**Kick-off memo: radio-controlled bait boat**

A fishing-tackle wholesaler wants a radio-controlled bait boat to sell to carp anglers under its own label. The boat carries bait and a hook rig out from the bank, drops them where the angler chooses, and returns for the next load. The fishing line pays out behind it. We plan for 3,000 boats a year.

**What it must do**
- Carry 1 kg of bait and release it by radio. The bait must not soak on the way out.
- Make 1 m/s loaded and run for 2 hours on a charge.
- Turn within a radius of 1.5 m, and go astern.
- Answer the radio at 400 m.
- Work in weedy fresh water, and float loaded in 150 mm of it.
- Show the angler at night which end is the bow.

**Limits**
- At most 540 mm long, 340 mm wide and 260 mm high with the aerial off, to fit the wholesaler's carrying bag.
- At most 3.5 kg with its battery, without bait.
- The battery must come out on the bank without tools. A damaged propeller must be changeable there with hand tools.

**What it must take**
- The wholesaler's WiFi sonar: a module of 56 x 36 x 13 mm with two screws 66 mm apart, 12 V and 1.5 W, and a transducer 22 mm across and 13 mm high that can read through a few millimetres of plastic.

**Cost and making**
- Works cost of at most 180 euros, without handset and sonar.
- We are an injection moulder with a hand-assembly bench. Our tools can have straight slides, but no collapsing or unscrewing cores. We have no equipment for welding plastics.

The designer's answer:

Heights (z) are from the keels; y runs forward from the stern.

## What the lake and the load ask

- Afloat: 3.0 kg of boat and 1 kg of bait displace 4.0 L.
- Hopper floor: 10 N of bait.
- Drive: about 5.4 N of thrust at 1 m/s loaded, an estimate still to be tested.
- Weed: a propeller may jam at any time, so motor torque needs a limit.

## Dry bait, and a line clear of the propellers

**1. Two floats with a tunnel between them.** In a single hull, a floor above the water would need a shaft down to the keel. A hull of 480 x 300 mm, two thirds filled, would sit 42 mm deep, and a shaft of 74 x 160 mm would drag 0.5 L of water along. With two floats the bait falls into an open tunnel about 145 mm wide. The shafts stand 205 mm apart, so the blade tips stay 80 mm from the centre plane, where the line leaves through a stern slot.

**2. The hopper floor lies at z 112.** Loaded, the water should stand at z 104 to 108 along the hopper. In still water the doors therefore need no seals, though the margin is small. Waves will wet the bait, however, and the brief forbids it to soak. Before the boat is sold, soft lips must close the gaps round the doors and the line slot to water from below, yet let out spray that runs in from the deck. Their section and stiffness have still to be worked out against the door springs, which must throw the doors open past them. A loaded run in waves must prove that they keep the bait dry and still let doors and line run freely.

## Letting a kilo go at once

**3. Two doors, hinged along their outer edges.** A single door 71 mm wide would hang to z 44. Two of 35.5 mm hang only to z 79, so they drag less when open. Each turns on a 3 mm stainless pin, and a torsion spring throws it open. The same ABS moulding serves both sides.

**4. A latch carries the load, not the servo.** A servo linked one to one to the doors would hold 10 N x 17.75 mm = 0.18 N m all the way out, above its continuous 0.13 N m. Instead each door rests on a sprung acetal bolt 30 mm from its hinge:
- Bait puts 5 N x 17.75 / 30 = 3.0 N on each bolt, and the door spring adds 0.6 N.
- The door bears about 3.5 mm outside the bolt's channel, so each bolt's load on door, channel floor and roof adds up to about 10 N. Friction is 2 x 10 N x 0.25 = 5 N.
- A 7 mm crank then asks 0.035 N m of a servo that stalls at 0.4 N m.

The bolts reach 2.9 mm under the doors and the slide draws them back 7 mm. Locked, the crank stands at dead centre. The angler pushes each door up until it clicks, so closing needs no motor.

**5. The crank rod passes through a greased tube that ends at z 142.** That is about 35 mm above the loaded waterline there, so the servo stays dry without a shaft seal.

## Steering and driving through weed

**6. Two propellers, no rudder.** A rudder needs a second servo and another shaft through the hull, and cannot turn the boat on the spot. One propeller alone turns the boat with 4.5 N x 0.1025 m = 0.46 N m.

**7. Brushed size 540 motors, coupled directly.** The 12 V winding runs at about 4,750 rpm under load. With a pitch of 32 mm that gives 4,750 / 60 x 0.032 = 2.5 m/s before slip, so no reducer is needed. Brushless motors would last longer, but they and their controllers work against the cost aim. Each propeller takes about 0.025 N m from a motor rated at 0.03, for an estimated 4.5 N of thrust.

**8. A 4 mm stainless shaft in a greased brass stern tube.** A flanged plastic bush runs in the water, and a bronze bush stays dry behind a lip seal. Ahead, thrust goes through a pinned collar to the plastic flange; astern, through the coupling and a PTFE washer to the bronze. An Oldham coupling takes up 0.5 mm of misalignment. A bracket holds the motor's face, and a saddle presses its can into a rib through rubber.

**9. A cage round each propeller.** It is 52 mm across, with its bottom level with the keels, and clears the 44 mm propeller by about 2.5 mm all round. With the nut off, the propeller comes out through the open aft end.

## Keeping water out of the floats

**10. Two moulded ABS shells with 2.8 mm walls, parted at z 145.** Thermoformed shells have cheaper tools, but every screw post and rib would be bonded in by hand. We cannot weld the seam, and glue would close off the motors. So 24 screws squeeze a sponge strip by 1.1 of its 3 mm. It pushes back with 0.16 N/mm x 1,890 mm = 302 N, or 13 N a screw.

**11. A hatch with two knobs.** Its 126 x 84 mm opening passes the 94 x 36 mm battery. The pack is charged outside the boat, which saves a socket in the deck.

## Power, radio and wires

- The pack holds 11.1 V x 10.5 Ah = 117 Wh. At the full 48 W it lasts 2.4 h.
- One board drives everything. It limits each motor to 3.2 A, stops one that is jammed, and stops both when the signal is lost. A 10 A fuse and the main switch lie in the supply.
- The pack's 11.1 V falls short of the 12 V that the sonar module needs, and sinks to about 9 V as the pack empties. A 2 W converter on the board, which takes 9 to 18 V, therefore feeds the module's 1.5 W at a steady 12 V. Near empty it has no margin for the drop in fuse, switch and leads: that drop must be worked out, and the sonar's cut-off set by it.
- The sonar transducer is bonded inside the port float, so the hull needs no hole for it.
- The aerial stands on the deck, with its tip at z 326.
- Stern lamps are blue, bow lamps white.
- The leads of switch and lamps end in one ten-way plug, joined through the hatch after the shells are shut. No cable crosses a moving joint.

## Making the pieces

- **Hull and deck:** ABS, injection moulded. Straight slides form the stern-tube bores, lamp holes and vent hole.
- **Hatch, doors, pin keepers, latch cover, servo mount, battery tray, board box:** ABS, injection moulded with draft. One keeper serves four places.
- **Cages, propellers, motor brackets, saddles:** PA6-GF30, injection moulded. The cages need side slides.
- **Latch slide and bolts:** moulded acetal, which slides well when wet.
- **Shafts:** 316 stainless, turned, cross-drilled and ground.
- **Drive collars:** sintered stainless, cross-drilled.
- **Stern tubes:** drawn brass, reamed in one holding so that both bushes line up. The guide tube is turned brass.
- **Crank rod, bridge, springs, hinge pins:** stainless wire and sheet.
- **Hatch gasket and battery pad:** die-cut foam.
- **Control board:** two-layer FR4, etched and populated.
- **Bought:** motors, servo, couplings, bushes, seals, battery, radio, lamps, switch, sonar converter, connectors and screws.

## Putting it together

1. Press bushes and seals into the stern tubes and bond these into the hull.
2. Insert the shafts from astern. Add washers, couplings and motors from ahead, and the saddles from above.
3. Fit guide tube, servo mount, servo and crank rod.
4. Fit doors and keepers, then the latch with its cover, from below.
5. Fit transducer, battery tray, board box and sonar.
6. Equip the deck, lay the gasket and screw the shells together.
7. Fit propellers and cages.
8. Through the hatch, join the deck and aerial plugs and strap in the battery. Close the hatch.

For service, part the deck and aerial plugs through the hatch and take off the cages, which stand under two of the shell screws. The 24 screws then come out from below.

## Check against the brief

| Target | Verdict |
|---|---|
| 540 x 340 x 260 mm | Met: 480 x 300 x 232 mm, over the hatch knobs |
| 3.5 kg | Estimated at 3.0 kg; to be weighed |
| 1 kg of bait, released by radio | To be tested with wet bait |
| Bait does not soak | Not met in waves; about 4 mm of margin in still water, to be tested |
| 1 m/s loaded | To be tested |
| 2 h | Met by calculation with a new pack: 2.4 h at full draw |
| Turning radius 1.5 m, astern | Radius to be tested; both motors reverse |
| 400 m | To be tested; receiver rated for 500 m |
| Weed | To be tested |
| 150 mm of water | To be tested; draught about 110 mm |
| Bow known at night | Colours differ; to be tested at range |
| Battery without tools | Met: two hand knobs, a hook-and-loop strap and a plug parted by hand |
| Propeller with hand tools | Met: one M4 nut |
| Sonar | Both units fit, and a converter on the board gives the module its 12 V, but has no margin near empty; to be tested on a nearly empty pack and through 2.8 mm of ABS |
| 180 euros | Not costed; pieces, moulding and assembly must be priced before release; brushed direct drive, shared doors and keepers, and hand-closed doors serve it |

The model still lacks the soft lips round the doors and line slot, and a safeguard against a lost drain bung.

Trade-offs, some of them still open:
- The cans have no water cooling, so after five minutes above 1.2 A the board folds the current back to that. This should be near cruising speed, but it isn't shown that 1.2 A holds 1 m/s loaded. Current and can temperature must be measured at that speed; if it asks for more, the cans need cooling or the propellers another pitch.
- Each door is latched at its fore end only, so it has cross ribs against twist.
- The seam is softest at the stern quarters and needs a leak test after ageing.
- The two drain bungs lie under water and rely on being pushed home. A lost one would flood both floats, which share one room. This is unsolved: foam blocks that keep the boat afloat, or bungs that lock, have to be designed before it is sold.

design.py (build123d, millimetres) builds the pieces and their assembly, and ends with product, the parts list, where each made piece names the folder of its shop programs. Its other words: bodies: what moves as one, the first standing still; joins: how the copies of a body hold; joints: a tree, each at 0 in the pose drawn; after: joints that move first; holds_by: the pair that keeps a setting, or hand, or load; flexible: thin and springy; stops: copies that meet at the end of a range; loops: pins that close a linkage; springs: their two ends; cables: drawn only; order: each copy with the way it comes from, and how far; show: about six seconds of the product at work; along: threaded on before the wire is fixed; in_place: wound, tied or threaded where it sits; carries: the load of its use; yearly: how many are made in a year; spec: the ratings, loads, sizes and flows of such a product; drives: what moves each axis; tools: tool points with their payload; balances: it walks, flies, swims or balances. Part 1 of 3:

FILE: design.py
import math
from functools import cache

from build123d import *

# x is to starboard, y forward from the tip of the stern, z up from the keels.

# ---- Shells
WALL = 2.8
RIM = 4.0  # width of the sealing rim of both shells
BODY_FLARE, WING_FLARE = 0.6, 1.5  # so much wider where the skin falls away under the seam
SEAM = 145
CREASE_R, EDGE_R, BLEND_R = 4, 2, 1.5
BOW_Y, STEM = 480.4, (12, 5)  # a small flat stem on each shell takes the gate: its width and height
SLOT_HALF, SLOT_TOP_HALF, SLOT_STEP_Z = 5, 7, 154  # the line slot through the stern
GROOVE, GROOVE_DEEP = (1.1, 2.9), 3.0  # measured inward from the skin
TONGUE, TONGUE_HIGH = (1.4, 2.6), 1.1
GASKET, GASKET_HIGH = (1, 3), 3  # sponge strip, nipped by its groove. Squeezed by 37 % it pushes with 0.16 N a mm, and the shells keep 26 % between their screws after creep

# Plan outlines at the seam, as control points (x, y). BODY and WELL are starboard halves, from aft to fore. Lengths along y
BODY = [(0, -1), (30, 1), (66, 14), (97, 40), (113, 88), (120, 160), (122, 240), (118, 320), (98, 400), (52, 466), (0, 487)]
WELL = [(0, 95), (12, 95), (25, 95), (37, 96), (37, 115), (37, 155), (37, 200), (37, 236), (37, 254), (20, 255), (0, 255)]
WING = [(32, 436), (62, 330), (62, 200), (62, 100), (68, 50), (94, 40), (120, 45), (144, 64), (150, 108), (150, 190), (150, 270), (139, 350), (108, 415), (68, 452)]

# The deck's dome: control rings from the seam over the crest and down the funnel to the well
DOME = [
    [(x, y, SEAM) for x, y in BODY],
    [(0, 0, 158), (30, 2, 158), (66, 15, 158), (96, 41, 158), (112, 88, 158), (119, 160, 160), (121, 240, 160), (117, 320, 160), (97, 398, 158), (51, 464, 158), (0, 484, 158)],
    [(0, 7, 183), (29, 9, 183), (64, 23, 181), (93, 47, 178), (108, 91, 180), (113, 160, 185), (116, 240, 188), (113, 318, 190), (93, 392, 186), (48, 450, 184), (0, 467, 184)],
    [(0, 20, 208), (26, 22, 208), (54, 35, 201), (79, 58, 192), (96, 98, 194), (100, 162, 200), (104, 236, 210), (103, 312, 216), (84, 376, 212), (42, 418, 210), (0, 428, 210)],
    [(0, 46, 219), (23, 47, 217), (45, 54, 209), (66, 70, 201), (84, 104, 199), (88, 162, 204), (92, 228, 217), (89, 292, 220), (68, 340, 218), (34, 366, 217), (0, 372, 217)],
    [(0, 74, 217), (20, 74, 215), (39, 76, 208), (57, 82, 200), (73, 109, 198), (76, 160, 203), (78, 216, 215), (76, 256, 218), (58, 273, 217), (29, 274, 217), (0, 274, 217)],
    [(0, 85, 204), (17, 85, 203), (34, 86, 198), (51, 90, 192), (62, 112, 190), (64, 158, 193), (66, 208, 200), (65, 246, 205), (53, 263, 207), (26, 263, 209), (0, 263, 209)],
    [(0, 92, 174), (14, 92, 174), (28, 92, 173), (42, 93, 171), (46, 114, 170), (47, 156, 171), (47, 202, 172), (47, 239, 174), (43, 259, 175), (22, 260, 175), (0, 260, 175)],
    [(0, 94, 156), (12, 94, 156), (25, 94, 156), (38, 95, 156), (39, 115, 156), (39, 155, 156), (39, 200, 156), (39, 237, 156), (38, 256, 156), (20, 257, 156), (0, 257, 156)],
    [(x, y, SEAM) for x, y in WELL],
]
# The deck's starboard shoulder: control rings by height
SHOULDER = {
    SEAM: WING,
    152: [(34, 434), (63, 330), (63, 200), (63, 100), (69, 51), (94, 41), (120, 46), (143, 65), (149, 108), (149, 190), (149, 270), (138, 349), (107, 413), (68, 450)],
    162: [(43, 422), (66, 330), (66, 200), (66, 102), (73, 58), (95, 50), (117, 54), (137, 70), (142, 110), (143, 190), (142, 270), (131, 345), (102, 405), (70, 436)],
    171: [(58, 398), (74, 328), (74, 200), (73, 108), (79, 74), (95, 68), (110, 71), (123, 83), (127, 116), (129, 190), (129, 268), (119, 336), (95, 388), (74, 412)],
    179: [(76, 366), (82, 322), (82, 200), (80, 122), (83, 100), (91, 94), (96, 95), (101, 103), (103, 126), (106, 190), (107, 264), (102, 322), (90, 364), (80, 380)],
}
# The hull's middle body: control rings from the seam down to the arched roof of the tunnel
ROOF_Z = 88
BELLY = [
    [(x, y, SEAM) for x, y in BODY],
    [(x, y, 134) for x, y in [(0, 0), (30, 2), (66, 15), (96, 41), (111, 88), (116, 160), (118, 240), (114, 320), (96, 399), (51, 465), (0, 486)]],
    [(x, y, 116) for x, y in [(0, 9), (30, 11), (65, 23), (94, 46), (106, 90), (108, 160), (109, 240), (106, 316), (88, 390), (46, 450), (0, 467)]],
    [(0, 24, 96), (29, 26, 96), (61, 36, 94), (88, 55, 92), (99, 94, 92), (100, 160, 92), (100, 240, 92), (98, 310, 92), (82, 378, 95), (42, 430, 97), (0, 442, 97)],
    [(0, 34, 88), (26, 36, 88), (56, 48, 79), (79, 65, 74), (89, 100, 73), (90, 160, 73), (90, 236, 73), (88, 302, 75), (72, 362, 83), (38, 406, 88), (0, 416, 88)],
    [(0, 44, 88), (20, 45, 88), (42, 58, 81), (58, 76, 73), (62, 108, 74), (62, 160, 75), (62, 232, 75), (60, 294, 77), (50, 346, 84), (26, 386, 88), (0, 394, 88)],
    [(x, y, ROOF_Z) for x, y in [(0, 52), (14, 53), (26, 62), (33, 80), (35, 110), (35, 160), (35, 230), (34, 288), (30, 334), (16, 368), (0, 374)]],
    [(x, y, ROOF_Z) for x, y in [(0, 60), (9, 61), (17, 68), (22, 84), (24, 112), (24, 160), (24, 230), (23, 284), (20, 324), (11, 354), (0, 358)]],
]
# The starboard float with its flare: control rings by height
FLOAT = {
    SEAM: WING,
    142: [(34, 434), (63, 330), (63, 200), (63, 100), (69, 51), (94, 41), (120, 46), (143, 65), (149, 108), (149, 190), (149, 270), (138, 349), (107, 414), (68, 451)],
    136: [(44, 424), (66, 330), (66, 200), (65, 100), (71, 53), (95, 43), (119, 48), (138, 67), (142, 109), (142, 190), (142, 270), (135, 346), (107, 410), (72, 446)],
    127: [(58, 412), (70, 330), (70, 200), (69, 100), (75, 55), (97, 45), (118, 50), (131, 68), (134, 110), (135, 190), (136, 270), (131, 343), (107, 405), (79, 439)],
    122: [(65, 406), (71, 330), (71, 200), (70, 100), (76, 56), (98, 46), (117, 51), (131, 69), (134, 110), (134, 190), (135, 270), (130, 342), (107, 403), (82, 436)],
    100: [(75, 399), (72, 330), (72, 200), (71, 100), (78, 57), (99, 47), (117, 52), (130, 70), (133, 110), (133, 190), (134, 270), (129, 341), (108, 399), (88, 429)],
    60: [(80, 388), (73, 328), (73, 200), (74, 102), (83, 58), (101, 49), (116, 54), (127, 71), (130, 110), (131, 190), (132, 270), (128, 337), (111, 388), (97, 413)],
    22: [(86, 368), (78, 320), (77, 200), (79, 104), (88, 61), (102, 53), (113, 57), (121, 73), (126, 112), (129, 190), (130, 268), (126, 328), (114, 369), (101, 386)],
    2: [(92, 338), (84, 302), (83, 200), (86, 108), (93, 65), (102, 59), (110, 62), (115, 77), (119, 114), (123, 190), (123, 262), (121, 308), (114, 339), (103, 349)],
    0: [(96, 302), (92, 280), (90, 200), (93, 114), (97, 77), (102, 71), (106, 73), (109, 84), (112, 118), (116, 190), (116, 250), (115, 284), (111, 304), (103, 310)],
}

# ---- Screws and their bosses
SCREW_D, SCREW_HOLE, WIDE_HOLE, PILOT_D, BOSS_D = 2.9, 3.2, 3.4, 2.3, 6.5  # thread-forming screws
SHORT_SCREW, LONG_SCREW, BLIND_DEEP = 9.5, 13, 9.5
PIN_DRAFT, SHUT_OFF = 0.55, 3  # the edge of an open end leans more, since the halves of the mould meet there
POST_D, POCKET_D, POST_FLOOR, TIE_L = 10.8, 6.4, 3.5, 17  # behind each pocket a post, tied to the wall by a rib
SCREW_RING, SEAT_D, SEAT_DEEP = (2.8, 1.2), 5.6, 0.95  # an O-ring round each shell screw
# Shell screws, starboard side: x, y, height where hull and deck meet, depth of the pilot hole, way to the nearest wall, height of the post's foot
SHELL_SCREWS = [(15, 10.5, 152, 21, 180, 72), (80, 47, 155, 23, -50, 72),
                (140, 135, SEAM, 12, 0, 112), (140, 235, SEAM, 12, 0, 112), (136.5, 300, SEAM, 12, 8, 112),  # along the side
                (94, 407, SEAM, 12, 36, 50), (56, 434, 154, 20, 50, 72), (15, 464, 150, 18, 85, 72),  # round the bow
                (16.5, 84, 168, 22, 90, 72), (56.5, 125, 157, 21, 180, 72), (56.5, 176, 157, 21, 180, 72), (56.5, 228, 160, 22, 180, 72)]  # round the well

# ---- Drives
SHAFT_X, SHAFT_Z = 102.5, 26
SHAFT_D, SHAFT_Y, SHAFT_L, SHAFT_THREAD, SHAFT_THREAD_L = 3.95, 41, 100, (4, 0.7), 9  # M4 at its aft end
STEP_Z, TRANSOM_Y = 52, 122  # the float's stern is stepped up over the cage
SKEG_Y, SKEG_HALF = 75.5, 7.6
TUBE_D, TUBE_BORE, TUBE_Y, TUBE_L = 10, 8, 76, 57  # H7 bore for bushes 4 x 8
BOND = 0.1  # epoxy round the stern tubes and the guide tube
BUSH_BORE, BUSH_OD, BUSH_L, BUSH_CH = 4, 8, 8, 0.2
BUSH_FLANGE, SPOT_FACE_D = (12, 2), 12.4  # the aft bush's flange seats on a spot face in the skeg, and so sets the tube's depth
SEAL_L, THRUST_WASHER = 3, (4.3, 9, 0.8)  # the seal lies on the wet side of the fore bush, whose end takes the washer
INNER_BUSH_Y = TUBE_Y + TUBE_L - BUSH_L
END_CHAMFER, SHAFT_CHAMFER = 0.3, 0.5
COUPLER_D, COUPLER_L, COUPLER_HUB, COUPLER_BORES, COUPLER_Y = 16, 18, 7, (4, 3.2), 134  # Oldham coupling: motor and tube may be 0.5 out of line
COUPLER_SCREWS = (COUPLER_HUB / 2, COUPLER_L - COUPLER_HUB / 2)
MOTOR_D, MOTOR_L, MOTOR_Y, MOTOR_BOSS, MOTOR_SCREW_X, MOTOR_SHAFT = 35.8, 50, 158, (13, 4.5), 12.5, (3.175, 13)  # size 540
CRADLE_Y, CRADLE_W, CRADLE_PLAY = 182, 14, 0.02  # the can lies in a hollowed rib under its centre of mass
SADDLE_SCREW_X, SADDLE_Z, SADDLE, SADDLE_TROUGH = 21.6, 54, (49.4, 12, 2.5), (28, 1.8)  # a saddle spans the can; its plate, and the length and wall of its trough
MOTOR_PAD, PAD_SQUEEZE = (10, 3), 0.6  # a rubber pad under the saddle presses the can into its cradle with about 35 N
SADDLE_DROP = SADDLE_Z - SHAFT_Z - MOTOR_D / 2 - MOTOR_PAD[1] + PAD_SQUEEZE
TIE_Y, TIE, MOTOR_LEAD_D = 198, (2.5, 1), 1.8  # a cable tie holds the silicone leads to the can
DRAIN_Y, DRAIN_D, DRAIN_WEB = 148, 8, 1.6  # a drain in each float's floor, behind the motor; its bung lies flush with the keel
BUNG_D, BUNG_TAB, BUNG_SQUEEZE, BUNG_BARB = 14, (7, 16), 0.3, 0.9  # flange, and the pull tab that trails aft from it
BRACKET_T, BRACKET_W, BRACKET_SCREW, BRACKET_Z, EAR_T = 3, 43, (17, 144), 36, 2.5
PROP_Y, HUB_D, HUB_L, PROP_PITCH, BLADES, BLADE_Z, BLADE_ANGLE = 47, 10, 22, 32, 3, 12.5, 98
# Sections of a blade: distance from the axis, trailing edge, leading edge, thickness along the axis
BLADE = [(2.8, -2.8, 3, 3.2), (6, -4.6, 6, 2.5), (10, -7, 8, 2.0), (14, -9.4, 7.8, 1.7), (17.5, -11, 6, 1.5), (20, -9, 3.4, 1.3), (21.5, -4.6, 0, 1.1)]
BLADE_EDGE, BLADE_ROOT, HUB_ENDS, HUB_BORE = 0.9, 48, (9, 9.4), 4.1  # the root spans so many degrees each way
DOG_D, DOG_L, DOG, DRIVE_SLOT = 9.4, 4.8, (2.4, 2), (2.6, 2.5)  # the nut clamps the hub against a collar, whose two dogs lie in the hub's slot
DRIVE_PIN, DOG_Y = (1.5, 8), PROP_Y + HUB_L  # a spring pin goes through collar and shaft
DRIVE_PIN_Y = DOG_Y + DOG_L / 2
CAGE_D, CAGE_WALL, CAGE_Y, CAGE_L, CAGE_DRAFT = 52, 1.3, 42, 79, 0.55
CAGE_BAND, CAGE_HOOPS, CAGE_HOOP, CAGE_BAR, CAGE_KEEL_BAR = (7, 4), (24, 41, 58), 1.4, 1.2, 2.6
CAGE_BARS = (16, 31, 60, 90, 120, 148)  # degrees from the bottom; the last is the edge of the saddle
CAGE_SCREW_X, CAGE_SCREW_Y, CAGE_FLANGE = 17, (91.5, 109), (43, 2.2)

# ---- Hopper
BAY_HALF, BAY_Y, BAY_Z = 45.3, (80, 270), 116.3  # recess for the doors, which lie above the water at full load
LATCH_BAY_HALF, LATCH_BAY_Y = 28.5, 298.5
GUIDE_Y, GUIDE_T, GUIDE_GAP, GUIDE_Z = 88.4, 5, 1.6, (97, 159)  # line guides in the slot
PEG, PEG_D, PEG_L, PEG_R = (19, 48), 4.2, 3.5, 1.2
HINGE_X, PIN_D, PIN_L = 36, 3, 189
HINGE_Z, DOOR_Y = BAY_Z - PIN_D / 2, sum(BAY_Y) / 2
DOOR_W, DOOR_L, DOOR_T, DOOR_DROP, DOOR_RIB, DOOR_OPEN = 35.5, 166, 3, 2.8, (1.6, 3.5), 90
DOOR_PUSH = 3.5  # degrees that a door can be pushed past shut: 1.6 at its bolt
KNUCKLE_D, KNUCKLE_Y = 6, (50, 62)
SPRING_WIRE, SPRING_R, SPRING_PITCH, SPRING_TURNS, SPRING_LEG, SPRING_LEAN = 0.6, 2.5, 0.7, 8, 14, 0.5
SPRING_PRELOAD = 110  # degrees that it is wound up with the door shut
KEEPER_SCREW_X, KEEPER_Y, KEEPER_W, FLANGE_T = 28, (86, 264), 11.4, 3  # between its keepers a door floats 0.5 each way
LATCH_SCREW_X, LATCH_SCREW_Y = 21.5, (277, 291)
CRANK_Y, CRANK_R, CRANK_TURN, ROD_D, ROD_Z = 288, 7, 90, 3, (106.3, 114.3, 149)  # foot, throw and top of the rod
ROD_FLAT, GUIDE_BORE = (1.2, 6.5), 3.1  # the flat for the set screw: its distance from the axis, and its length
GUIDE_TUBE_D, GUIDE_TUBE_Z, STANDPIPE_Z, COLLAR = 6, (118, 142), 134, (8, 2)
# Each door has a sprung bolt, whose tip reaches 2.9 under it. The slide carries both, and draws them clear by 4.
BOLT_X, BOLT_Y, BOLT_T, BOLT_SHANK, BOLT_HEAD = 6, 255, 6, (7, 8.5), (10, 4.5)  # shank and head: width and length
BOLT_RAMP, BOLT_LAND, BOLT_TRAVEL, BOLT_PLAY = 4.6, 0.6, 4.8, 0.3  # the ramp leans 40 degrees from the door's way; a door slid right forward takes 3.6 of ramp and travel
BOLT_SPRING, BOLT_SPRING_FREE, SPRING_SEAT, SPRING_WAY = (4, 0.35, 9), 15, 6, 4.4  # outside, wire and coils: 1 N at rest, 2.4 N pushed home
BOLT_SPRING_L = BOLT_SHANK[1] + BOLT_HEAD[1] + BOLT_TRAVEL - SPRING_SEAT
SLIDE_W, SLIDE_T, SLIDE_WALL, SLIDE_Y = 26, 2, 1.8, (-28.7, -2.4)  # its ends are measured from the crank
SLIDE_Z = HINGE_Z - DOOR_DROP - DOOR_T - BOLT_T - 0.05
COVER_WALL, SLIDE_ROOM = 2, 0.8  # room past the end of the crank's stroke

# ---- Inside
SERVO_Z, SERVO_CASE, SERVO_HOLES_Y, SERVO_HOLE_X, SERVO_EAR_T = 178, (40.4, 20), (-14.65, 34.85), 5, 2.5  # standard servo
SPLINE_D, SPLINE_L, STUB_D, STUB_FLAT = 5.9, 15.4, 6, 2.5  # the spline ends so far under the servo's ears; the servo coupler makes a D-shaft of it
ROD_COUPLER_Z = GUIDE_TUBE_Z[1] + 0.2  # Oldham coupling: servo and guide tube may be 1 out of line
MOUNT_SCREW, MOUNT_Z, MOUNT_T, MOUNT_TOP, MOUNT_ARCH = (52, 8), 108, 2.2, (79, 26), (68, 44)  # servo mount
MOUNT_H = SERVO_Z - SERVO_EAR_T - MOUNT_Z
RECEIVER, RECEIVER_Z, JACK, JACK_PLUG = (35, 22, 8), 155, (3.7, 4), (5, 11)  # on the mount's starboard end, with an MCX jack on top
BOX_Y, BOX_Z, BOX_SCREW, BOX_W, BOX_L, BOX_H, BOX_WALL = 386, 115, (51, 27), 88, 72, 23, 2  # board box, whose own y looks aft
BOARD_W, BOARD_L, BOARD_T, BOARD_R, BOARD_UP, BOARD_SCREW = 80, 64, 1.6, 2, 8.5, (35, 27)
# Sockets for the hull's own leads: kind, the edge that they face (degrees from the bow, toward port), place along that edge
SOCKETS = {"port motor": ("power", 90, -13), "starboard motor": ("power", 270, 13),
           "servo": ("three", 0, -14), "receiver": ("three", 0, 14), "sonar": ("two", 270, -13)}
SOCKET_SIZES = {"power": (8, 15.4, 8.5), "two": (7.4, 11.5, 6.1), "three": (9.9, 11.5, 6.1)}  # JST VH and XH: wide, deep, high
PLUG_SIZES = {"power": (6, 10.5), "two": (2.8, 6.1), "three": (2.8, 6.1)}  # how far the plug stands out, and its height over its lever
SOCKET_PINS = {"power": (3.96, 13.4), "two": (2.5, 9.2), "three": (2.5, 9.2)}  # pitch, and distance behind the mouth
POWER_PIN_HOLE = 1.7
# The battery's flying lead is soldered into the board and clipped to the box. Its XT60 lies on top of the pack, and lifts out of the hatch to be parted by hand.
LEAD_AT, LEAD_PITCH, LEAD_HOLE, LEAD_D, LEAD_CLIP = (21, 26.5), 5.4, 1.75, 2.2, (36, 17)  # places on the board and on its cover
XT60, XT60_PITCH, XT60_GRIP = (15.5, 8.1, 22), 7.2, 14  # XT60 with sheaths: the socket's size, the pitch of its pins, and the plug's grip
# The deck's socket stands upright under the hatch: place on the board, size, pitch of the pins and their holes, height of the plug's grip
MINI_FIT_AT, MINI_FIT, MINI_FIT_PITCH, MINI_FIT_HOLE, MINI_FIT_GRIP = (-8.5, 24.25), (22.2, 9.6, 12.8), (4.2, 5.5), 1.4, 10  # Mini-Fit 2 x 5 for the deck
MINI_FIT_LATCH, SHROUD, SHROUD_DEEP, WINDOW_PLAY = 3, 0.9, 7.5, 0.8
SONAR_Y, SONAR_SCREW_X, TRANSDUCER_AT = -4, 33, (-104, 260)  # the module on the box, the transducer in the port float
CONVERTER_AT, CONVERTER = (-10, 8), (22, 9.5, 11.2)  # makes the sonar's 12 V: its place on the board, and its size
BATTERY, BATTERY_Y = (36, 94, 69), 325  # nine upright 18650 cells, across the boat under the hatch
TRAY_Z, TRAY_FLOOR, TRAY_WALL, TRAY_H, TRAY_SCREW, PAD_T, STRAP = 100, 2, 2, 40, (11, 36), 5, (16, 1.2)
PAD, PAD_HOLE = (BATTERY[0] - 1, BATTERY[1] - 1, 2), 7
RIB_Y, FRAME_Y, LIMBER = (105, 170, 202, 268), (228, 325), 6  # a gap in each frame lets bilge water run away from the motor
CLIP_X, CLIPS = 86, [(130, 187, 9.5), (250, 195, 17.5)]  # clips for the deck's leads: y, height of the boss's end, depth of its pilot hole
CLIP_D, CLIP_W, CLIP_T, CLIP_ARM = 5, 8, 1.2, 9.5  # P-clip M3

# ---- Deck fittings
FLAT_Z = 210.5  # the flat tops of the stern lobes
BRIDGE_SCREW, BRIDGE_Y, BRIDGE_T, BRIDGE_FOOT, FOOT_R = (18, 50), 58, 1.2, 13, 3
ARCH_OUT, ARCH_IN = (14.5, 13, 27, 7), (10, 8.8, 24, 3)  # half width, height, radius of the crown and of the haunches
BRIDGE_ENDS = (-23, 5), (26.5, 5.6)  # x and height of each end
STERN_LAMP, BOW_LAMP = (20, 20, 199.5), (34, 453, 188)
HOOD_R, HOOD_WALL, LAMP_HOLE, LAMP_LEAN = 8, 2, 8.2, 0.6
SWITCH_NUT, NUT_SLOT = (20, 3, 16, 1), (2, 1.2)  # slotted round nut: outside, thickness, thread and pitch
SWITCH_AT, SWITCH_Z, SWITCH_BOSS_D = (75, 64), 193, 29
SWITCH_HOLE, SWITCH_FLAT, SPANNER_D = 16.2, 7.5, 24.4  # a flat keeps the switch from turning, and a tube spanner reaches its nut
BUTTON_STROKE = 1.5
AERIAL_AT, AERIAL_Z, AERIAL_HOLE, AERIAL_L = (86, 274), (213, 219.5), 6.5, 106  # SMA bulkhead, 1/4-36
GAUGE_X, GAUGE_Y, GAUGE_Z = (-85, -91.5), 274, (215, 218.8)  # a low pad for two charge lamps
VENT_Y, VENT_Z, VENT_HOLE = 257.3, 168, 6
LEDGE_W, LEDGE_Y, LEDGE_Z = 32, 255.5, (157, 162)  # the sloping ledge under the stud
HATCH_Y, HATCH_W, HATCH_L, HATCH_R, HATCH_SEAT_Z = 325, 164, 106, 30, 210
HATCH_H, HATCH_CAMBER = 16, 270
HATCH_WALL, HATCH_LAND, HATCH_GAP, FOAM_T = 2.6, 1.4, 2.4, 4  # the skirt's edge squeezes the foam by 40 % at the knobs and over 30 % between them
HATCH_RIB, HATCH_RIB_X, HATCH_RIB_Z, SPIGOT_PLAY = 1.2, 36, (-4, 2.6), 1  # ribs end so low within the spigot, and so high over the deck's lip
OPENING_W, OPENING_L, OPENING_R, LIP = 126, 84, 20, (2, 4.5)
FOAM_OUT, FOAM_IN, FOAM_HOLE = (HATCH_W + 0.6, HATCH_L + 0.6, HATCH_R), (OPENING_W + 2 * LIP[0] + 1, OPENING_L + 2 * LIP[0] + 1, OPENING_R + LIP[0]), 7
INSERT_D, INSERT_L = 5, 6  # hole for a brass heat-set insert M4, whose knurl stands beyond it and is melted into the boss
SWITCH_RING, AERIAL_RING, RING_SQUEEZE = (19, 1.5), (7, 1), 0.2  # O-rings under the fittings
KNOB_X, KNOB_SEAT, KNOB_BOSS_D, KNOB_STUD = 75, 7.4, 10.4, 16

ON_BASE = (Align.CENTER, Align.CENTER, Align.MIN)
HANGING = (Align.CENTER, Align.CENTER, Align.MAX)
SIDES = (-1, 1)


def slope(degrees):
    return math.tan(math.radians(degrees))


def block(x0, x1, y0, y1, z0, z1):
    return Solid.make_box(x1 - x0, y1 - y0, z1 - z0, Plane((x0, y0, z0)))


def post(x, y, z0, z1, d, draft=0.6):
    """An upright round, d across at z0, that widens toward z1 by its draft."""
    place = Plane((x, y, z0), x_dir=(0.6, 0.8, 0), z_dir=(0, 0, z1 - z0))
    if not draft:
        return Solid.make_cylinder(d / 2, abs(z1 - z0), place)
    return Solid.make_cone(d / 2, d / 2 + abs(z1 - z0) * slope(draft), abs(z1 - z0), place)


def pilot(x, y, mouth, end):
    """The cored hole for a thread-forming screw."""
    return post(x, y, mouth, end, PILOT_D, -PIN_DRAFT)


def lying(x, z, y0, y1, d):
    """A round along y."""
    return Solid.make_cylinder(d / 2, abs(y1 - y0), Plane((x, y0, z), x_dir=(0, 0, 1), z_dir=(0, y1 - y0, 0)))


def rib(a, b, top, foot, t=1.2, draft=0.6):
    """An upright rib from a to b in plan, t thick at its free edge."""
    run = Vector(*b) - Vector(*a)
    grow = 2 * abs(top - foot) * slope(draft)
    middle = (Vector(*a) + Vector(*b)) / 2
    return Solid.make_loft([Wire.make_rect(run.length + g, t + g, Plane((middle.X, middle.Y, z), x_dir=run, z_dir=(0, 0, 1))) for z, g in ((top, 0), (foot, grow))], True)


def tapered(w, l, r, z0, z1, draft, at=(0, 0)):
    """A rounded rectangle w x l at z0 that widens toward z1 by its draft."""
    grow = abs(z1 - z0) * slope(draft)
    with BuildPart() as prism:
        for z, g in ((z0, 0), (z1, grow)):
            with BuildSketch(Plane((*at, z))):
                RectangleRounded(w + 2 * g, l + 2 * g, r + g)
        loft(ruled=True)
    return prism.part.solid()


def pair(*shapes):
    """Starboard features with their port twins."""
    return [twin for shape in shapes for twin in (shape, shape.mirror(Plane.YZ))]


def both_sides(half):
    return half + [(-p[0], *p[1:]) for p in half[-2:0:-1]]


def loop(points, steps=4):
    """Points on the closed cubic B-spline of these control points."""
    ring, n = [Vector(*p) for p in points], len(points)
    return [(ring[k - 1] * (1 - t) ** 3 + ring[k] * (3 * t**3 - 6 * t * t + 4) + ring[(k + 1) % n] * (1 + 3 * t + 3 * t * t - 3 * t**3) + ring[(k + 2) % n] * t**3) / 6
            for k in range(n) for t in (i / steps for i in range(steps))]


def along(points, u):
    """The point at u, 0 to len(points) - 3, of the open cubic B-spline of these control points."""
    spans = len(points) - 3
    knots, k = [0, 0, 0, *range(spans + 1), spans, spans, spans], min(int(u), spans - 1)
    d = list(points[k:k + 4])
    for r in (1, 2, 3):
        for j in range(3, r - 1, -1):
            share = (u - knots[j + k]) / (knots[j + k + 4 - r] - knots[j + k])
            d[j] = d[j - 1] * (1 - share) + d[j] * share
    return d[3]


def closed(points):
    return Wire([Edge.make_spline(points, periodic=True, parameters=list(range(len(points) + 1)))])


def inward(ring):
    return [Vector(0, 0, 1).cross(ring[(k + 1) % len(ring)] - ring[k - 1]).normalized() for k in range(len(ring))]


def outline(points, inset, z):
    """A plan outline, set in by inset, at height z."""
    ring = loop(points)
    return closed([p + n * inset + Vector(0, 0, z) for p, n in zip(ring, inward(ring))])


def by_height(table, first=0):
    return [[(x, y, z) for x, y in ring[first:] + ring[:first]] for z, ring in table.items()]


def flowing(cage, wall=0.0, rims=1, count=48):
    """The body stretched over a cage of control rings, the first at the seam (with two rims, the last too).
    With wall: the room inside it, which runs 1 past the seam."""
    spans, up = len(cage) - 3, math.copysign(1, cage[1][0][2] - SEAM)
    ribs = list(zip(*[loop(ring, 6) for ring in cage]))
    rings = []
    for u in (spans * k / count for k in range(count + 1)):
        ring = [along(line, u) for line in ribs]
        if wall:
            rise = [along(line, min(u + 0.01, spans)) - along(line, max(u - 0.01, 0)) for line in ribs]
            ring = [p + rise[k].cross(ring[(k + 1) % len(ring)] - ring[k - 1]).normalized() * wall * up for k, p in enumerate(ring)]
            if u == 0 or (u == spans and rims == 2):
                ring = [p + r * ((SEAM - up - p.Z) / r.Z) for p, r in zip(ring, rise)]
            elif u == spans:
                ring = [Vector(p.X, p.Y, cage[-1][0][2] - up * wall) for p in ring]
        rings.append(ring + ring[:1])
    side = Face.make_surface_from_array_of_points(rings, tol=0.004, min_deg=3, max_deg=3)
    ends = [Wire([edge]) for edge in side.edges().sort_by(SortBy.LENGTH, reverse=True) if edge.is_closed or (edge @ 0 - edge @ 1).length < 1e-4]
    return Solid(Shell([side, *([Face(end) for end in ends] if rims == 1 else [Face(ends[0], ends[1:])])])).fix()


def within_rim(points, far, rim):
    """The plan outline set in by the rim, from just past the seam to the height far, with draft."""
    near = SEAM - math.copysign(2, far - SEAM)
    return Solid.make_loft([outline(points[2:] + points[:2], rim + math.copysign(abs(z - near) * slope(1), rim), z) for z in (near, far)], True)


def line_slot(wall_line):
    """The slot through the stern, from the edges of its starboard wall in x and z."""
    port = [edge.mirror(Plane.YZ) for edge in wall_line]
    ends = [Edge.make_line(p, (-p.X, p.Y, p.Z)) for p in (wall_line[0] @ 0, wall_line[-1] @ 1)]
    return Solid.extrude(Face(Wire([*wall_line, *port, *ends])).moved(Pos(0, -10, 0)), (0, 130, 0))


def seam_band(insets, z0, z1):
    """A band that follows the seam round the boat, through the slot and round the well."""
    faces = []
    for d in insets:
        wings = [Face(outline(plan, d + WING_FLARE, z0)) for plan in (WING, [(-x, y) for x, y in WING[::-1]])]
        face = Face(outline(both_sides(BODY), d + BODY_FLARE, z0)).fuse(*wings)
        faces += face.cut(Face(outline(both_sides(WELL), -d, z0)), block(-SLOT_HALF - d, SLOT_HALF + d, -10, 120, z0 - 1, z0 + 1)).faces()
    outer, inner = faces
    return Solid.extrude(Face(outer.outer_wire(), [inner.outer_wire()]), (0, 0, z1 - z0))


def creases(shape, test):
    """The edges at which two lofted faces meet, of those that pass the test."""
    lofted = [edge for face in shape.faces() if face.geom_type == GeomType.BSPLINE for edge in face.edges()]
    return [edge for edge in shape.edges() if sum(edge.is_same(other) for other in lofted) == 2 and test(edge)]


def edge_round(shape, at, reach):
    """The longest edge on the lofted skin that runs round the place `at` of the plan."""
    return max((e for e in shape.edges().filter_by(GeomType.BSPLINE) if math.dist(tuple(e @ 0.5)[:2], at) < reach), key=lambda e: e.length)


def step_room(grow):
    """What is cut from the starboard float to make room for the cage."""
    with BuildPart() as step:
        for z, lean in ((-5, 3), (STEP_Z + grow, 0)):
            y = TRANSOM_Y + grow + lean
            with BuildSketch(Plane((SHAFT_X, 0, z))):
                with BuildLine():
                    ThreePointArc((-45, y + 26), (0, y), (45, y + 26))
                    Polyline((45, y + 26), (45, 20), (-45, 20), (-45, y + 26))
                make_face()
        loft(ruled=True)
    return step.part.solid()


def skeg(half, aft, fore, top):
    """The starboard skeg, or its trough: round below the shaft, with draft above."""
    with BuildPart() as fin:
        with BuildSketch(Plane.XZ.offset(-fore)):
            with BuildLine():
                wide = half + (top - SHAFT_Z) * slope(1.5)
                ThreePointArc((SHAFT_X - half, SHAFT_Z), (SHAFT_X, SHAFT_Z - half), (SHAFT_X + half, SHAFT_Z))
                Polyline((SHAFT_X + half, SHAFT_Z), (SHAFT_X + wide, top), (SHAFT_X - wide, top), (SHAFT_X - half, SHAFT_Z))
            make_face()
        extrude(amount=fore - aft + 5)
        split(bisect_by=Plane((0, aft, SHAFT_Z), z_dir=(0, 1, slope(1))))
    return fin.part.solid()


def bays(grow):
    """The recesses in the tunnel's roof for the doors and the latch."""
    return [tapered(2 * (BAY_HALF + grow), BAY_Y[1] - BAY_Y[0] + 2 * grow, 3 + grow, BAY_Z + grow, 60, 1, (0, sum(BAY_Y) / 2)),
            tapered(2 * (LATCH_BAY_HALF + grow), 2 * (LATCH_BAY_Y - BAY_Y[1] + grow), 3 + grow, BAY_Z + grow, 60, 1, (0, BAY_Y[1]))]


def well(steps):
    return Solid.make_loft([outline(both_sides(WELL), -grow, z) for z, grow in steps], True)


def line_guide(horn):
    """The starboard line guide: its blade below the seam, or its rounded horn above."""
    near, (low, high) = GUIDE_GAP / 2, GUIDE_Z
    far = high if horn else low
    lean = abs(far - SEAM) * slope(0.6)
    with BuildPart() as guide:
        with BuildSketch(Plane.XZ.offset(-GUIDE_Y)) as side:
            if horn:
                Polygon((near, SEAM), (SLOT_HALF - 0.4, SEAM), (SLOT_HALF - 0.4 - lean, high), (near + lean, high), align=None)
            else:
                Polygon((near, SEAM), (near + lean, low), (8, low), (8.3, BAY_Z + 1), (SLOT_HALF + 0.6, SEAM), align=None)
            fillet(side.vertices().sort_by_distance((0, far))[0], 3 if horn else 1.5)
        extrude(amount=GUIDE_T, both=True)
        add(rib((-20, GUIDE_Y), (20, GUIDE_Y), far, SEAM, GUIDE_T - 2 * lean), mode=Mode.INTERSECT)
    return guide.part.solid()


def peg():
    stud = post(*PEG, ROOF_Z - PEG_L, ROOF_Z + 1, PEG_D, 3)
    return stud.fillet(PEG_R, [stud.edges().filter_by(GeomType.CIRCLE).sort_by(Axis.Z)[0]])


def stem(way):
    return tapered(STEM[0], 5, 1.5, SEAM + way * STEM[1], SEAM, 0.6, (0, BOW_Y - 2.5))


@cache
def hull_skin():
    with BuildPart() as pontoon:
        add(flowing(by_height(FLOAT, 10)))
        add(step_room(0), mode=Mode.SUBTRACT)
        fillet([e for e in pontoon.edges() if abs(e.center().Z - STEP_Z) < 0.01 and e.center().Y < SKEG_Y], EDGE_R - 0.5)
        add(skeg(SKEG_HALF, SKEG_Y, TRANSOM_Y + 6, STEP_Z + 1))
    with BuildPart() as skin:
        add(flowing([both_sides(ring) for ring in BELLY]))
        add(line_slot([Edge.make_line((SLOT_HALF + (SEAM - 70) * slope(1), 0, 70), (SLOT_HALF - 5 * slope(1), 0, SEAM + 5))]), mode=Mode.SUBTRACT)
        fillet([e for e in skin.edges() if e.geom_type == GeomType.BSPLINE and 4 < abs(e.center().X) < 7 and e.center().Z < SEAM - 1], EDGE_R)
        add(pair(pontoon.part))
        fillet(creases(skin.part, lambda e: e.bounding_box().max.Z > 100 and abs(e.center().X) > 40), CREASE_R)
        add([well([(SEAM + 1, 0), (SEAM - 4, 0.1), (SEAM - 7, 1.7), (100, 2.5)]), *bays(0)], mode=Mode.SUBTRACT)
        add([stem(-1), *pair(line_guide(False), peg())])
    return skin.part


@cache
def hull_room():
    with BuildPart() as pontoon:
        add(flowing(by_height(FLOAT, 10), WALL))
        add(within_rim(WING, -5, RIM + WING_FLARE), mode=Mode.INTERSECT)
        add(step_room(WALL), mode=Mode.SUBTRACT)
        add(skeg(TUBE_D / 2 + 0.15, SKEG_Y + 4, TRANSOM_Y + 12, STEP_Z + 5))
    with BuildPart() as room:
        add(flowing([both_sides(ring) for ring in BELLY], WALL))
        add(within_rim(both_sides(BODY), 60, RIM + BODY_FLARE), mode=Mode.INTERSECT)
        add(pair(pontoon.part))
        add([within_rim(both_sides(WELL), 100, -RIM), *bays(WALL)], mode=Mode.SUBTRACT)
        add(line_slot([Edge.make_line((SLOT_HALF + RIM + 0.9, 0, 70), (SLOT_HALF + RIM, 0, SEAM + 5))]), mode=Mode.SUBTRACT)
    return room.part


def deck_slot():
    line = [(SLOT_HALF - 0.1, 140), (SLOT_HALF, 146), (SLOT_HALF + 0.1, SLOT_STEP_Z - 3), (SLOT_HALF + 0.2, SLOT_STEP_Z - 1),
            (SLOT_TOP_HALF - 0.3, SLOT_STEP_Z + 3), (SLOT_TOP_HALF - 0.2, SLOT_STEP_Z + 6), (SLOT_TOP_HALF - 0.1, 170), (SLOT_TOP_HALF + 0.7, 230)]
    return line_slot([Edge.make_bspline([(x, 0, z) for x, z in line], [0, 0, 0, 0, 1, 2, 3, 4, 5, 5, 5, 5], 3)])


def hood(at, r, run, drop):
    """An arch of radius r that runs along y from its face at `at`, with cheeks that reach down by drop. Face and cheeks have draft."""
    with BuildPart() as arch:
        with BuildSketch(Plane(at, x_dir=(1, 0, 0), z_dir=(0, -1, math.copysign(slope(LAMP_LEAN), run)))):
            with BuildLine():
                ThreePointArc((r, 0), (0, r), (-r, 0))
                Polyline((-r, 0), (-r - drop * slope(3), -drop), (r + drop * slope(3), -drop), (r, 0))
            make_face()
        extrude(amount=-run)
    return arch.part.solid()


def hatch_recess(grow):
    """The seat of the hatch, and the way by which it drains into the hopper."""
    return [tapered(w + 2 * grow, l + 2 * grow, r + grow, HATCH_SEAT_Z - grow, 230, 10, (0, y))
            for w, l, r, y in ((HATCH_W + 3, HATCH_L + 3, HATCH_R + 1.5, HATCH_Y), (100, 40, 8, HATCH_Y - HATCH_L / 2))]


def lamp_scoop(grow):
    """The hollow in which the lower half of the starboard stern lamp lies."""
    x, y, z = STERN_LAMP
    return hood((0, 0, 0), HOOD_R - 0.6 + grow, -16, 6).rotate(Axis.Y, 180).moved(Pos(x, y + grow, z))


def switch_boss():
    boss = post(*SWITCH_AT, SWITCH_Z, 175, SWITCH_BOSS_D, 1.5)
    return boss.fillet(1, [boss.edges().filter_by(GeomType.CIRCLE).sort_by(Axis.Z)[-1]])


def ledge():
    """The step on the funnel's fore wall, with its sloping top."""
    low, (edge, top) = SEAM + 1, LEDGE_Z
    lean = (edge - low) * slope(1)
    levels = [(low, LEDGE_W / 2 + lean, LEDGE_Y - lean), (edge, LEDGE_W / 2, LEDGE_Y), (top, LEDGE_W / 2 - 2, LEDGE_Y + 3.5)]
    return Solid.make_loft([Wire.make_polygon([(-x, y, z), (x, y, z), (x, LEDGE_Y + 5, z), (-x, LEDGE_Y + 5, z)]) for z, x, y in levels], True)


@cache
def deck_skin():
    with BuildPart() as skin:
        add(flowing([both_sides(ring) for ring in DOME], rims=2))
        add([block(-60, 60, 0, 100, FLAT_Z, 240), deck_slot()], mode=Mode.SUBTRACT)
        fillet([e for e in skin.edges() if 4 < abs(e.center().X) < 8 and e.center().Z > SEAM + 1], EDGE_R)
        add(pair(flowing(by_height(SHOULDER), count=24)))
        fillet(creases(skin.part, lambda e: e.length > 300), CREASE_R)
        add(pair(hood(STERN_LAMP, HOOD_R, 18, 1.2), hood(BOW_LAMP, HOOD_R, -26, 28)))
        add(pair(lamp_scoop(0)), mode=Mode.SUBTRACT)
        add([stem(1), hood((0, VENT_Y, VENT_Z), VENT_HOLE / 2 + 2.5, 4, 14)])
        add(ledge())
        add(switch_boss())
        add(post(*SWITCH_AT, SWITCH_Z, 210, SWITCH_BOSS_D + 0.6, 15), mode=Mode.SUBTRACT)
        add([post(*AERIAL_AT, AERIAL_Z[1], 212, 12, 15), tapered(13.5, 7, 3.4, GAUGE_Z[1], 212, 15, (sum(GAUGE_X) / 2, GAUGE_Y))])
        fillet([edge_round(skin.part, SWITCH_AT, 20), edge_round(skin.part, AERIAL_AT, 10)], BLEND_R)
        add(tapered(HATCH_W + 1, HATCH_L + 1, HATCH_R + 0.5, HATCH_SEAT_Z, 202, 3, (0, HATCH_Y)))
        add(hatch_recess(0), mode=Mode.SUBTRACT)
    return skin.part


@cache
def deck_room():
    with BuildPart() as shoulder:
        add(flowing(by_height(SHOULDER), WALL, count=24))
        add(within_rim(WING, 190, RIM + WING_FLARE), mode=Mode.INTERSECT)
    with BuildPart() as room:
        add(flowing([both_sides(ring) for ring in DOME], WALL, rims=2))
        add(within_rim(both_sides(BODY), 230, RIM + BODY_FLARE), mode=Mode.INTERSECT)
        add(within_rim(both_sides(WELL), 230, -RIM), mode=Mode.SUBTRACT)
        add(pair(shoulder.part))
        add(block(-60, 60, 0, 100, FLAT_Z - WALL, 240), mode=Mode.SUBTRACT)
        add(line_slot([Edge.make_line((SLOT_HALF + RIM, 0, 140), (SLOT_HALF + RIM + 1.1, 0, 230))]), mode=Mode.SUBTRACT)
        add(post(*SWITCH_AT, SWITCH_Z - WALL, 210, SWITCH_BOSS_D + 4, 15), mode=Mode.SUBTRACT)
        add(post(*SWITCH_AT, SWITCH_Z - WALL, 172, SPANNER_D, 1.5))
        add([*pair(lamp_scoop(WALL)), *hatch_recess(WALL)], mode=Mode.SUBTRACT)
        for (x, y, z), way, drop in ((STERN_LAMP, 1, 11), (BOW_LAMP, -1, 27)):
            add(pair(hood((x, y + way * WALL, z), HOOD_R - HOOD_WALL, way * 20, drop)))
        add(tapered(HATCH_W - 4, HATCH_L - 4, HATCH_R - 2, HATCH_SEAT_Z - WALL, 200, 3, (0, HATCH_Y)))
    return room.part


def hollowed(skin, room, keep):
    """The wall between a skin and the room inside it, closed by the flat rim at the seam."""
    walls, flats = [], []
    for body in (skin, room.split(Plane.XY.offset(SEAM), keep)):
        level = [f for f in body.faces() if f.geom_type == GeomType.PLANE and all(abs(v.Z - SEAM) < 1e-3 for v in f.vertices())]
        walls += [f for f in body.faces() if f not in level]
        flats.append(Compound(level))
    return Solid(Shell(walls + list(flats[0].cut(flats[1]).faces()))).fix()


def hull_bosses():
    """Starboard bosses for screws from above: x, y, top, depth of the pilot hole."""
    return [*[(SHAFT_X + s * BRACKET_SCREW[0], BRACKET_SCREW[1], BRACKET_Z, 22) for s in SIDES],
            *[(MOUNT_SCREW[0], CRANK_Y + s * MOUNT_SCREW[1], MOUNT_Z, 22) for s in SIDES],
            (BOX_SCREW[0], BOX_Y - BOX_SCREW[1], BOX_Z, 23), (BOX_SCREW[0], BOX_Y + BOX_SCREW[1], BOX_Z, 12),
            *[(TRAY_SCREW[1], BATTERY_Y + s * TRAY_SCREW[0], TRAY_Z, 10) for s in SIDES]]


def hull_blind_bosses():
    """Starboard bosses for screws from the wet side: x, y, the face that they start from."""
    return [*[(SHAFT_X + s * CAGE_SCREW_X, y, STEP_Z) for s in SIDES for y in CAGE_SCREW_Y],
            *[(KEEPER_SCREW_X, y, BAY_Z) for y in KEEPER_Y], *[(LATCH_SCREW_X, y, BAY_Z) for y in LATCH_SCREW_Y]]


def toward(x, y, degrees, far):
    return x + far * math.cos(math.radians(degrees)), y + far * math.sin(math.radians(degrees))


def saddle_screws(x):
    return [(x + s * SADDLE_SCREW_X, CRADLE_Y) for s in SIDES]


def cradle():
    """The rib in which the starboard motor's can lies. Bilge water passes on both sides of it."""
    blade = rib((SHAFT_X - CRADLE_W / 2, CRADLE_Y), (SHAFT_X + CRADLE_W / 2, CRADLE_Y), SHAFT_Z / 2, -1, 1.6)
    return blade - lying(SHAFT_X, SHAFT_Z, MOTOR_Y, MOTOR_Y + MOTOR_L, MOTOR_D + 2 * CRADLE_PLAY)


def drain():
    """The starboard drain, with the recess for its bung's flange and for a fingernail under the tab."""
    seat, (tab_w, tab_l) = WALL - DRAIN_WEB, BUNG_TAB
    return post(SHAFT_X, DRAIN_Y, seat, -1, BUNG_D + 0.6, 5).fuse(tapered(tab_w + 1, tab_l + 3, 2, seat, -1, 5, (SHAFT_X, DRAIN_Y - (tab_l + 3) / 2)),
                                                                  post(SHAFT_X, DRAIN_Y, WALL, -1, DRAIN_D, 0)).solid()

@cache
def hull_inside():
    """The room in the hull, less its posts, bosses and ribs."""
    posts = [post(x, y, SEAM + 2, foot, POST_D) for x, y, *_, foot in SHELL_SCREWS]
    bosses = [post(x, y, top, top - deep - 12, BOSS_D) for x, y, top, deep in hull_bosses()]
    bosses += [post(x, y, SADDLE_Z, 5, BOSS_D - 0.5, PIN_DRAFT) for x, y in saddle_screws(SHAFT_X)]
    bosses += [post(x, y, z + BLIND_DEEP + 2, z, BOSS_D) for x, y, z in hull_blind_bosses()]
    ties = [rib((x, y), toward(x, y, way, TIE_L), SEAM - 2, foot, 1.4) for x, y, _, _, way, foot in SHELL_SCREWS]
    ties += [rib((SHAFT_X + s * CAGE_SCREW_X, y), (SHAFT_X + s * 28, y), STEP_Z + BLIND_DEEP, STEP_Z, 2) for s in SIDES for y in CAGE_SCREW_Y]
    ties += [rib((SHAFT_X + s * BRACKET_SCREW[0], BRACKET_SCREW[1]), (SHAFT_X + s * 28, BRACKET_SCREW[1]), BRACKET_Z - 2, 2, 1.6) for s in SIDES]
    ties += [rib((x, y), (x + math.copysign(5, x - SHAFT_X), y), SADDLE_Z - 2, 20, 1.6) for x, y in saddle_screws(SHAFT_X)]
    ties += [rib((KEEPER_SCREW_X, y), (KEEPER_SCREW_X, y + 10 * way), BAY_Z + BLIND_DEEP, BAY_Z, 2) for y, way in zip(KEEPER_Y, (1, -1))]
    ties += [rib((MOUNT_SCREW[0], CRANK_Y + s * MOUNT_SCREW[1]), (LATCH_BAY_HALF, CRANK_Y + s * MOUNT_SCREW[1]), MOUNT_Z - 2, 78, 1.3) for s in SIDES]
    ties += [rib((TRAY_SCREW[1], BATTERY_Y - 2 * TRAY_SCREW[0]), (TRAY_SCREW[1], BATTERY_Y + 2 * TRAY_SCREW[0]), TRAY_Z - 2, 80, 1.4)]
    ribs = [rib((127.5, y), (150, y), SEAM - 7, 20, 1.0, 0.55) for y in RIB_Y]
    ribs += [rib((SHAFT_X + s * LIMBER / 2, y), (SHAFT_X + s * 29, y), 16, -1, 1.4) for s in SIDES for y in FRAME_Y]
    ribs += [cradle()]
    with BuildPart() as inside:
        add(hull_room())
        add(pair(*posts, *bosses), mode=Mode.SUBTRACT)
        add(pair(*ties, *ribs), mode=Mode.SUBTRACT)
        add([rib((-72, y), (72, y), ROOF_Z + 10, 70, 1.4) for y in (BOX_Y - BOX_SCREW[1], BOX_Y)], mode=Mode.SUBTRACT)
        add(post(0, CRANK_Y, STANDPIPE_Z, BAY_Z, GUIDE_TUBE_D + 4), mode=Mode.SUBTRACT)
    return inside.part


def hull_above_seam():
    return pair(line_guide(True), *[post(x, y, top, SEAM, POST_D - 1.2) for x, y, top, *_ in SHELL_SCREWS if top > SEAM])


def standpipe_bore(end):
    """One half of the seat for the guide tube, which is narrowest in its middle."""
    return post(0, CRANK_Y, (GUIDE_TUBE_Z[0] + STANDPIPE_Z) / 2, end, GUIDE_TUBE_D + 2 * BOND, PIN_DRAFT)


def hull_holes_from_above():
    holes = [pilot(x, y, top + 1, top - deep) for x, y, top, deep in hull_bosses()]
    holes += [pilot(x, y, SADDLE_Z + 1, SADDLE_Z - 2 * BLIND_DEEP) for x, y in saddle_screws(SHAFT_X)]
    for x, y, top, *_ in SHELL_SCREWS:
        holes += [post(x, y, top + 1, top - SEAT_DEEP, SEAT_D, 0), post(x, y, top, top - POST_FLOOR, SCREW_HOLE, 0)]
    return [*pair(*holes), standpipe_bore(STANDPIPE_Z + 1), seam_band(GROOVE, SEAM - GROOVE_DEEP, SEAM + 1)]


def hull_holes_from_below():
    pockets = [post(x, y, top - POST_FLOOR, foot, POCKET_D) for x, y, top, *_, foot in SHELL_SCREWS]
    return [*pair(*pockets, drain(), *[pilot(x, y, z - 1, z + BLIND_DEEP) for x, y, z in hull_blind_bosses()]), standpipe_bore(BAY_Z - 1)]


def tube_bores(start=SKEG_Y - 2):
    """The bores for the stern tubes, with their spot faces."""
    return pair(lying(SHAFT_X, SHAFT_Z, start, SKEG_Y + 5, TUBE_D + 2 * BOND).fuse(lying(SHAFT_X, SHAFT_Z, start, TUBE_Y, SPOT_FACE_D)).solid())


def make_hull():
    with BuildPart() as hull:
        add(hollowed(hull_skin(), hull_inside(), Keep.BOTTOM))
        add(hull_above_seam())
        add(hull_holes_from_below() + tube_bores(), mode=Mode.SUBTRACT)
        add(hull_holes_from_above(), mode=Mode.SUBTRACT)
    return hull.part


@cache
def deck_inside():
    """The room under the deck, less its bosses, sleeves and ribs."""
    bosses = [post(x, y, top if top > SEAM else SEAM - 2, top + deep + 18, BOSS_D + 0.5) for x, y, top, deep, *_ in SHELL_SCREWS]
    bosses += [post(*BRIDGE_SCREW, FLAT_Z - BLIND_DEEP - 2, FLAT_Z, BOSS_D), post(KNOB_X, HATCH_Y, HATCH_SEAT_Z - 12, HATCH_SEAT_Z, INSERT_D + 4.5)]
    bosses += [post(CLIP_X, y, z, z + deep + 6, BOSS_D) for y, z, deep in CLIPS]
    ties = [rib((x, y), toward(x, y, way, TIE_L), top + 2, top + deep + 12, 1.3) for x, y, top, deep, way, _ in SHELL_SCREWS]
    ribs = [rib((50, y), (140, y), 188, 218, 1.2) for y in (170, 210)]
    with BuildPart() as inside:
        add(deck_room())
        add([*pair(*bosses), post(*AERIAL_AT, *AERIAL_Z, 12.5)], mode=Mode.SUBTRACT)
        add(pair(*ties, *ribs), mode=Mode.SUBTRACT)
        add(rib((-100, BOX_Y + 2), (100, BOX_Y + 2), 201, 218, 1.2), mode=Mode.SUBTRACT)
        add([post(x, GAUGE_Y, GAUGE_Z[0], 209, 4.2) for x in GAUGE_X])
    return inside.part


def hatch_lip():
    return tapered(OPENING_W + 2 * LIP[0], OPENING_L + 2 * LIP[0], OPENING_R + LIP[0], HATCH_SEAT_Z + LIP[1], HATCH_SEAT_Z - 1, 2, (0, HATCH_Y))


def switch_hole():
    (x, y), r = SWITCH_AT, SWITCH_HOLE / 2
    return post(x, y, SWITCH_Z - WALL, SWITCH_Z + 1, SWITCH_HOLE, 0) - block(x - r, x + r, y + SWITCH_FLAT + 0.1, y + r + 1, SWITCH_Z - 5, SWITCH_Z + 5)


def deck_holes_from_above():
    blind = [pilot(*BRIDGE_SCREW, FLAT_Z + 1, FLAT_Z - BLIND_DEEP),
             post(KNOB_X, HATCH_Y, HATCH_SEAT_Z + 1, HATCH_SEAT_Z - INSERT_L, INSERT_D, 0), post(KNOB_X, HATCH_Y, HATCH_SEAT_Z, HATCH_SEAT_Z - 10, 4.4, 0)]
    return [*pair(*blind), switch_hole(), post(*AERIAL_AT, AERIAL_Z[0], AERIAL_Z[1] + 1, AERIAL_HOLE),
            *[post(x, GAUGE_Y, GAUGE_Z[0], GAUGE_Z[1] + 1, 3.1, 0) for x in GAUGE_X],
            tapered(OPENING_W, OPENING_L, OPENING_R, HATCH_SEAT_Z - WALL, HATCH_SEAT_Z + 6, 2, (0, HATCH_Y))]


def deck_holes_from_below():
    return pair(*[pilot(x, y, top - 1, top + deep) for x, y, top, deep, *_ in SHELL_SCREWS], *[pilot(CLIP_X, y, z - 1, z + deep) for y, z, deep in CLIPS])


def aft_bores(start=STERN_LAMP[1] - 0.5):
    x, y, z = STERN_LAMP
    return [*pair(lying(x, z, start, y + WALL + 0.5, LAMP_HOLE)), lying(0, VENT_Z, start if start < 0 else VENT_Y - 1, VENT_Y + 6, VENT_HOLE)]


def bow_bores(start=BOW_LAMP[1] + 1):
    x, y, z = BOW_LAMP
    return pair(lying(x, z, start, y - WALL - 0.5, LAMP_HOLE))


def deck_tongue():
    return seam_band(TONGUE, SEAM - TONGUE_HIGH, SEAM)


def make_deck():
    with BuildPart() as deck:
        add(hollowed(deck_skin(), deck_inside(), Keep.TOP))
        add([deck_tongue(), hatch_lip()])
        add(deck_holes_from_above() + deck_holes_from_below() + aft_bores() + bow_bores(), mode=Mode.SUBTRACT)
    return deck.part


def make_seam_gasket():
    """Closed-cell strip, cut to the groove's length and bonded into a ring."""
    with BuildPart() as gasket:
        add(seam_band(GASKET, 0, GASKET_HIGH))
    return gasket.part


# ---- Drives

def cage_radius(y):
    return CAGE_D / 2 - y * slope(CAGE_DRAFT)


def cage_bore(spare, aft=-25):
    wall = CAGE_WALL + spare
    return Solid.make_cone(cage_radius(aft) - wall, cage_radius(CAGE_L + 1) - wall, CAGE_L + 1 - aft, Plane((0, aft, 0), x_dir=(0, 0, 1), z_dir=(0, 1, 0)))


def cage_notch():
    """Room for the skeg."""
    return tapered(2 * SKEG_HALF + 2, 2 * CAGE_L, 2, 15, STEP_Z - SHAFT_Z + 1, 2, (0, SKEG_Y - CAGE_Y - 1 + CAGE_L))


def make_cage(spare=0.0):
    """Weed guard; its axis is y, and its open end lies at y = 0. Its mould is cut wider by spare, which the slides take up."""
    top, (flange_w, flange_t) = STEP_Z - SHAFT_Z, CAGE_FLANGE
    starts = [CAGE_BAND[0], *[y + CAGE_HOOP / 2 for y in CAGE_HOOPS]]
    ends = [*[y - CAGE_HOOP / 2 for y in CAGE_HOOPS], CAGE_L - CAGE_BAND[1]]
    with BuildPart() as cage:
        with BuildSketch(Plane.XY):
            aft_r, fore_r, bevel = cage_radius(0) + spare, cage_radius(CAGE_L) + spare, 2 * slope(4)
            Polygon((aft_r - 2, -bevel), (aft_r, 0), (fore_r, CAGE_L), (fore_r - 2, CAGE_L + bevel), align=None)
        revolve(axis=Axis.Y)
        for y in (*CAGE_HOOPS[1:], CAGE_L - CAGE_BAND[1] + CAGE_HOOP / 2):  # webs that carry the flange
            add(pair(Solid.make_loft([Wire.make_polygon([(x, y + s * t / 2, z) for s, z in ((-1, 15), (1, 15), (1, top - 1), (-1, top - 1))])
                                      for x, t in ((9.5, CAGE_HOOP - 0.04), (flange_w / 2 - 2, CAGE_HOOP - 0.3))], True)))
        for y0, y1 in zip(starts, ends):
            r = cage_radius((y0 + y1) / 2) - CAGE_WALL / 2
            xs, zs = [r * math.sin(math.radians(a)) for a in CAGE_BARS], [-r * math.cos(math.radians(a)) for a in CAGE_BARS]
            out = Vector(math.sin(math.radians(CAGE_BARS[2])), -math.cos(math.radians(CAGE_BARS[2])))
            below, above = ([tuple(out * k + Vector(-out.Y, out.X) * s * CAGE_BAR / 2)[:2] for k in (20, 32)] for s in SIDES)
            saddle = top - flange_t - 0.2 if any(y0 < y - CAGE_Y < y1 for y in CAGE_SCREW_Y) else zs[5]
            half = CAGE_BAR / 2 + spare
            with BuildSketch(Plane.XZ.offset(-y1)):
                for x0, x1 in ((CAGE_KEEL_BAR / 2, xs[0] - half), (xs[0] + half, xs[1] - half)):
                    Polygon((x0, -30), (x1, -30), (x1, -10), (x0, -10), align=None)
                Polygon((xs[1] + half, -30), below[1], below[0], (xs[1] + half, -10), align=None)
                Polygon(above[0], above[1], (30, zs[3] - half), (15, zs[3] - half), align=None)
                for z0, z1 in ((zs[3] + half, zs[4] - half), (zs[4] + half, saddle)):
                    Polygon((3, z0), (30, z0), (30, z1), (3, z1), align=None)
                mirror(about=Plane.YZ)
            extrude(amount=y1 - y0, mode=Mode.SUBTRACT)
        with BuildSketch(Plane.XZ.offset(-CAGE_L)):
            lean = flange_w / 2 * slope(CAGE_DRAFT)
            Polygon((-flange_w / 2, top), (-flange_w / 2, top - flange_t), (0, top - flange_t - lean), (flange_w / 2, top - flange_t), (flange_w / 2, top), align=None)
        extrude(amount=CAGE_L - CAGE_HOOPS[1] + CAGE_HOOP)
        add([cage_bore(spare), cage_notch()], mode=Mode.SUBTRACT)
        with Locations(*[(s * CAGE_SCREW_X, y - CAGE_Y, top - flange_t - 0.1) for s in SIDES for y in CAGE_SCREW_Y]):
            Cylinder(WIDE_HOLE / 2, 5, align=ON_BASE, mode=Mode.SUBTRACT)
    return cage.part


def screw_face(x, y, hand):
    """Height of the blades' pitch surface over the point x, y."""
    return BLADE_Z + hand * PROP_PITCH * math.atan2(y, x) / math.tau


def hub_waist(degrees, hand):
    """Height at which the hub is widest: along each blade's root, and back between the blades."""
    half = 180 / BLADES
    a = (degrees + half) % (2 * half) - half
    turned = a if abs(a) <= BLADE_ROOT else math.copysign(BLADE_ROOT * (half - abs(a)) / (half - BLADE_ROOT), a)
    return BLADE_Z + hand * PROP_PITCH * turned / 360
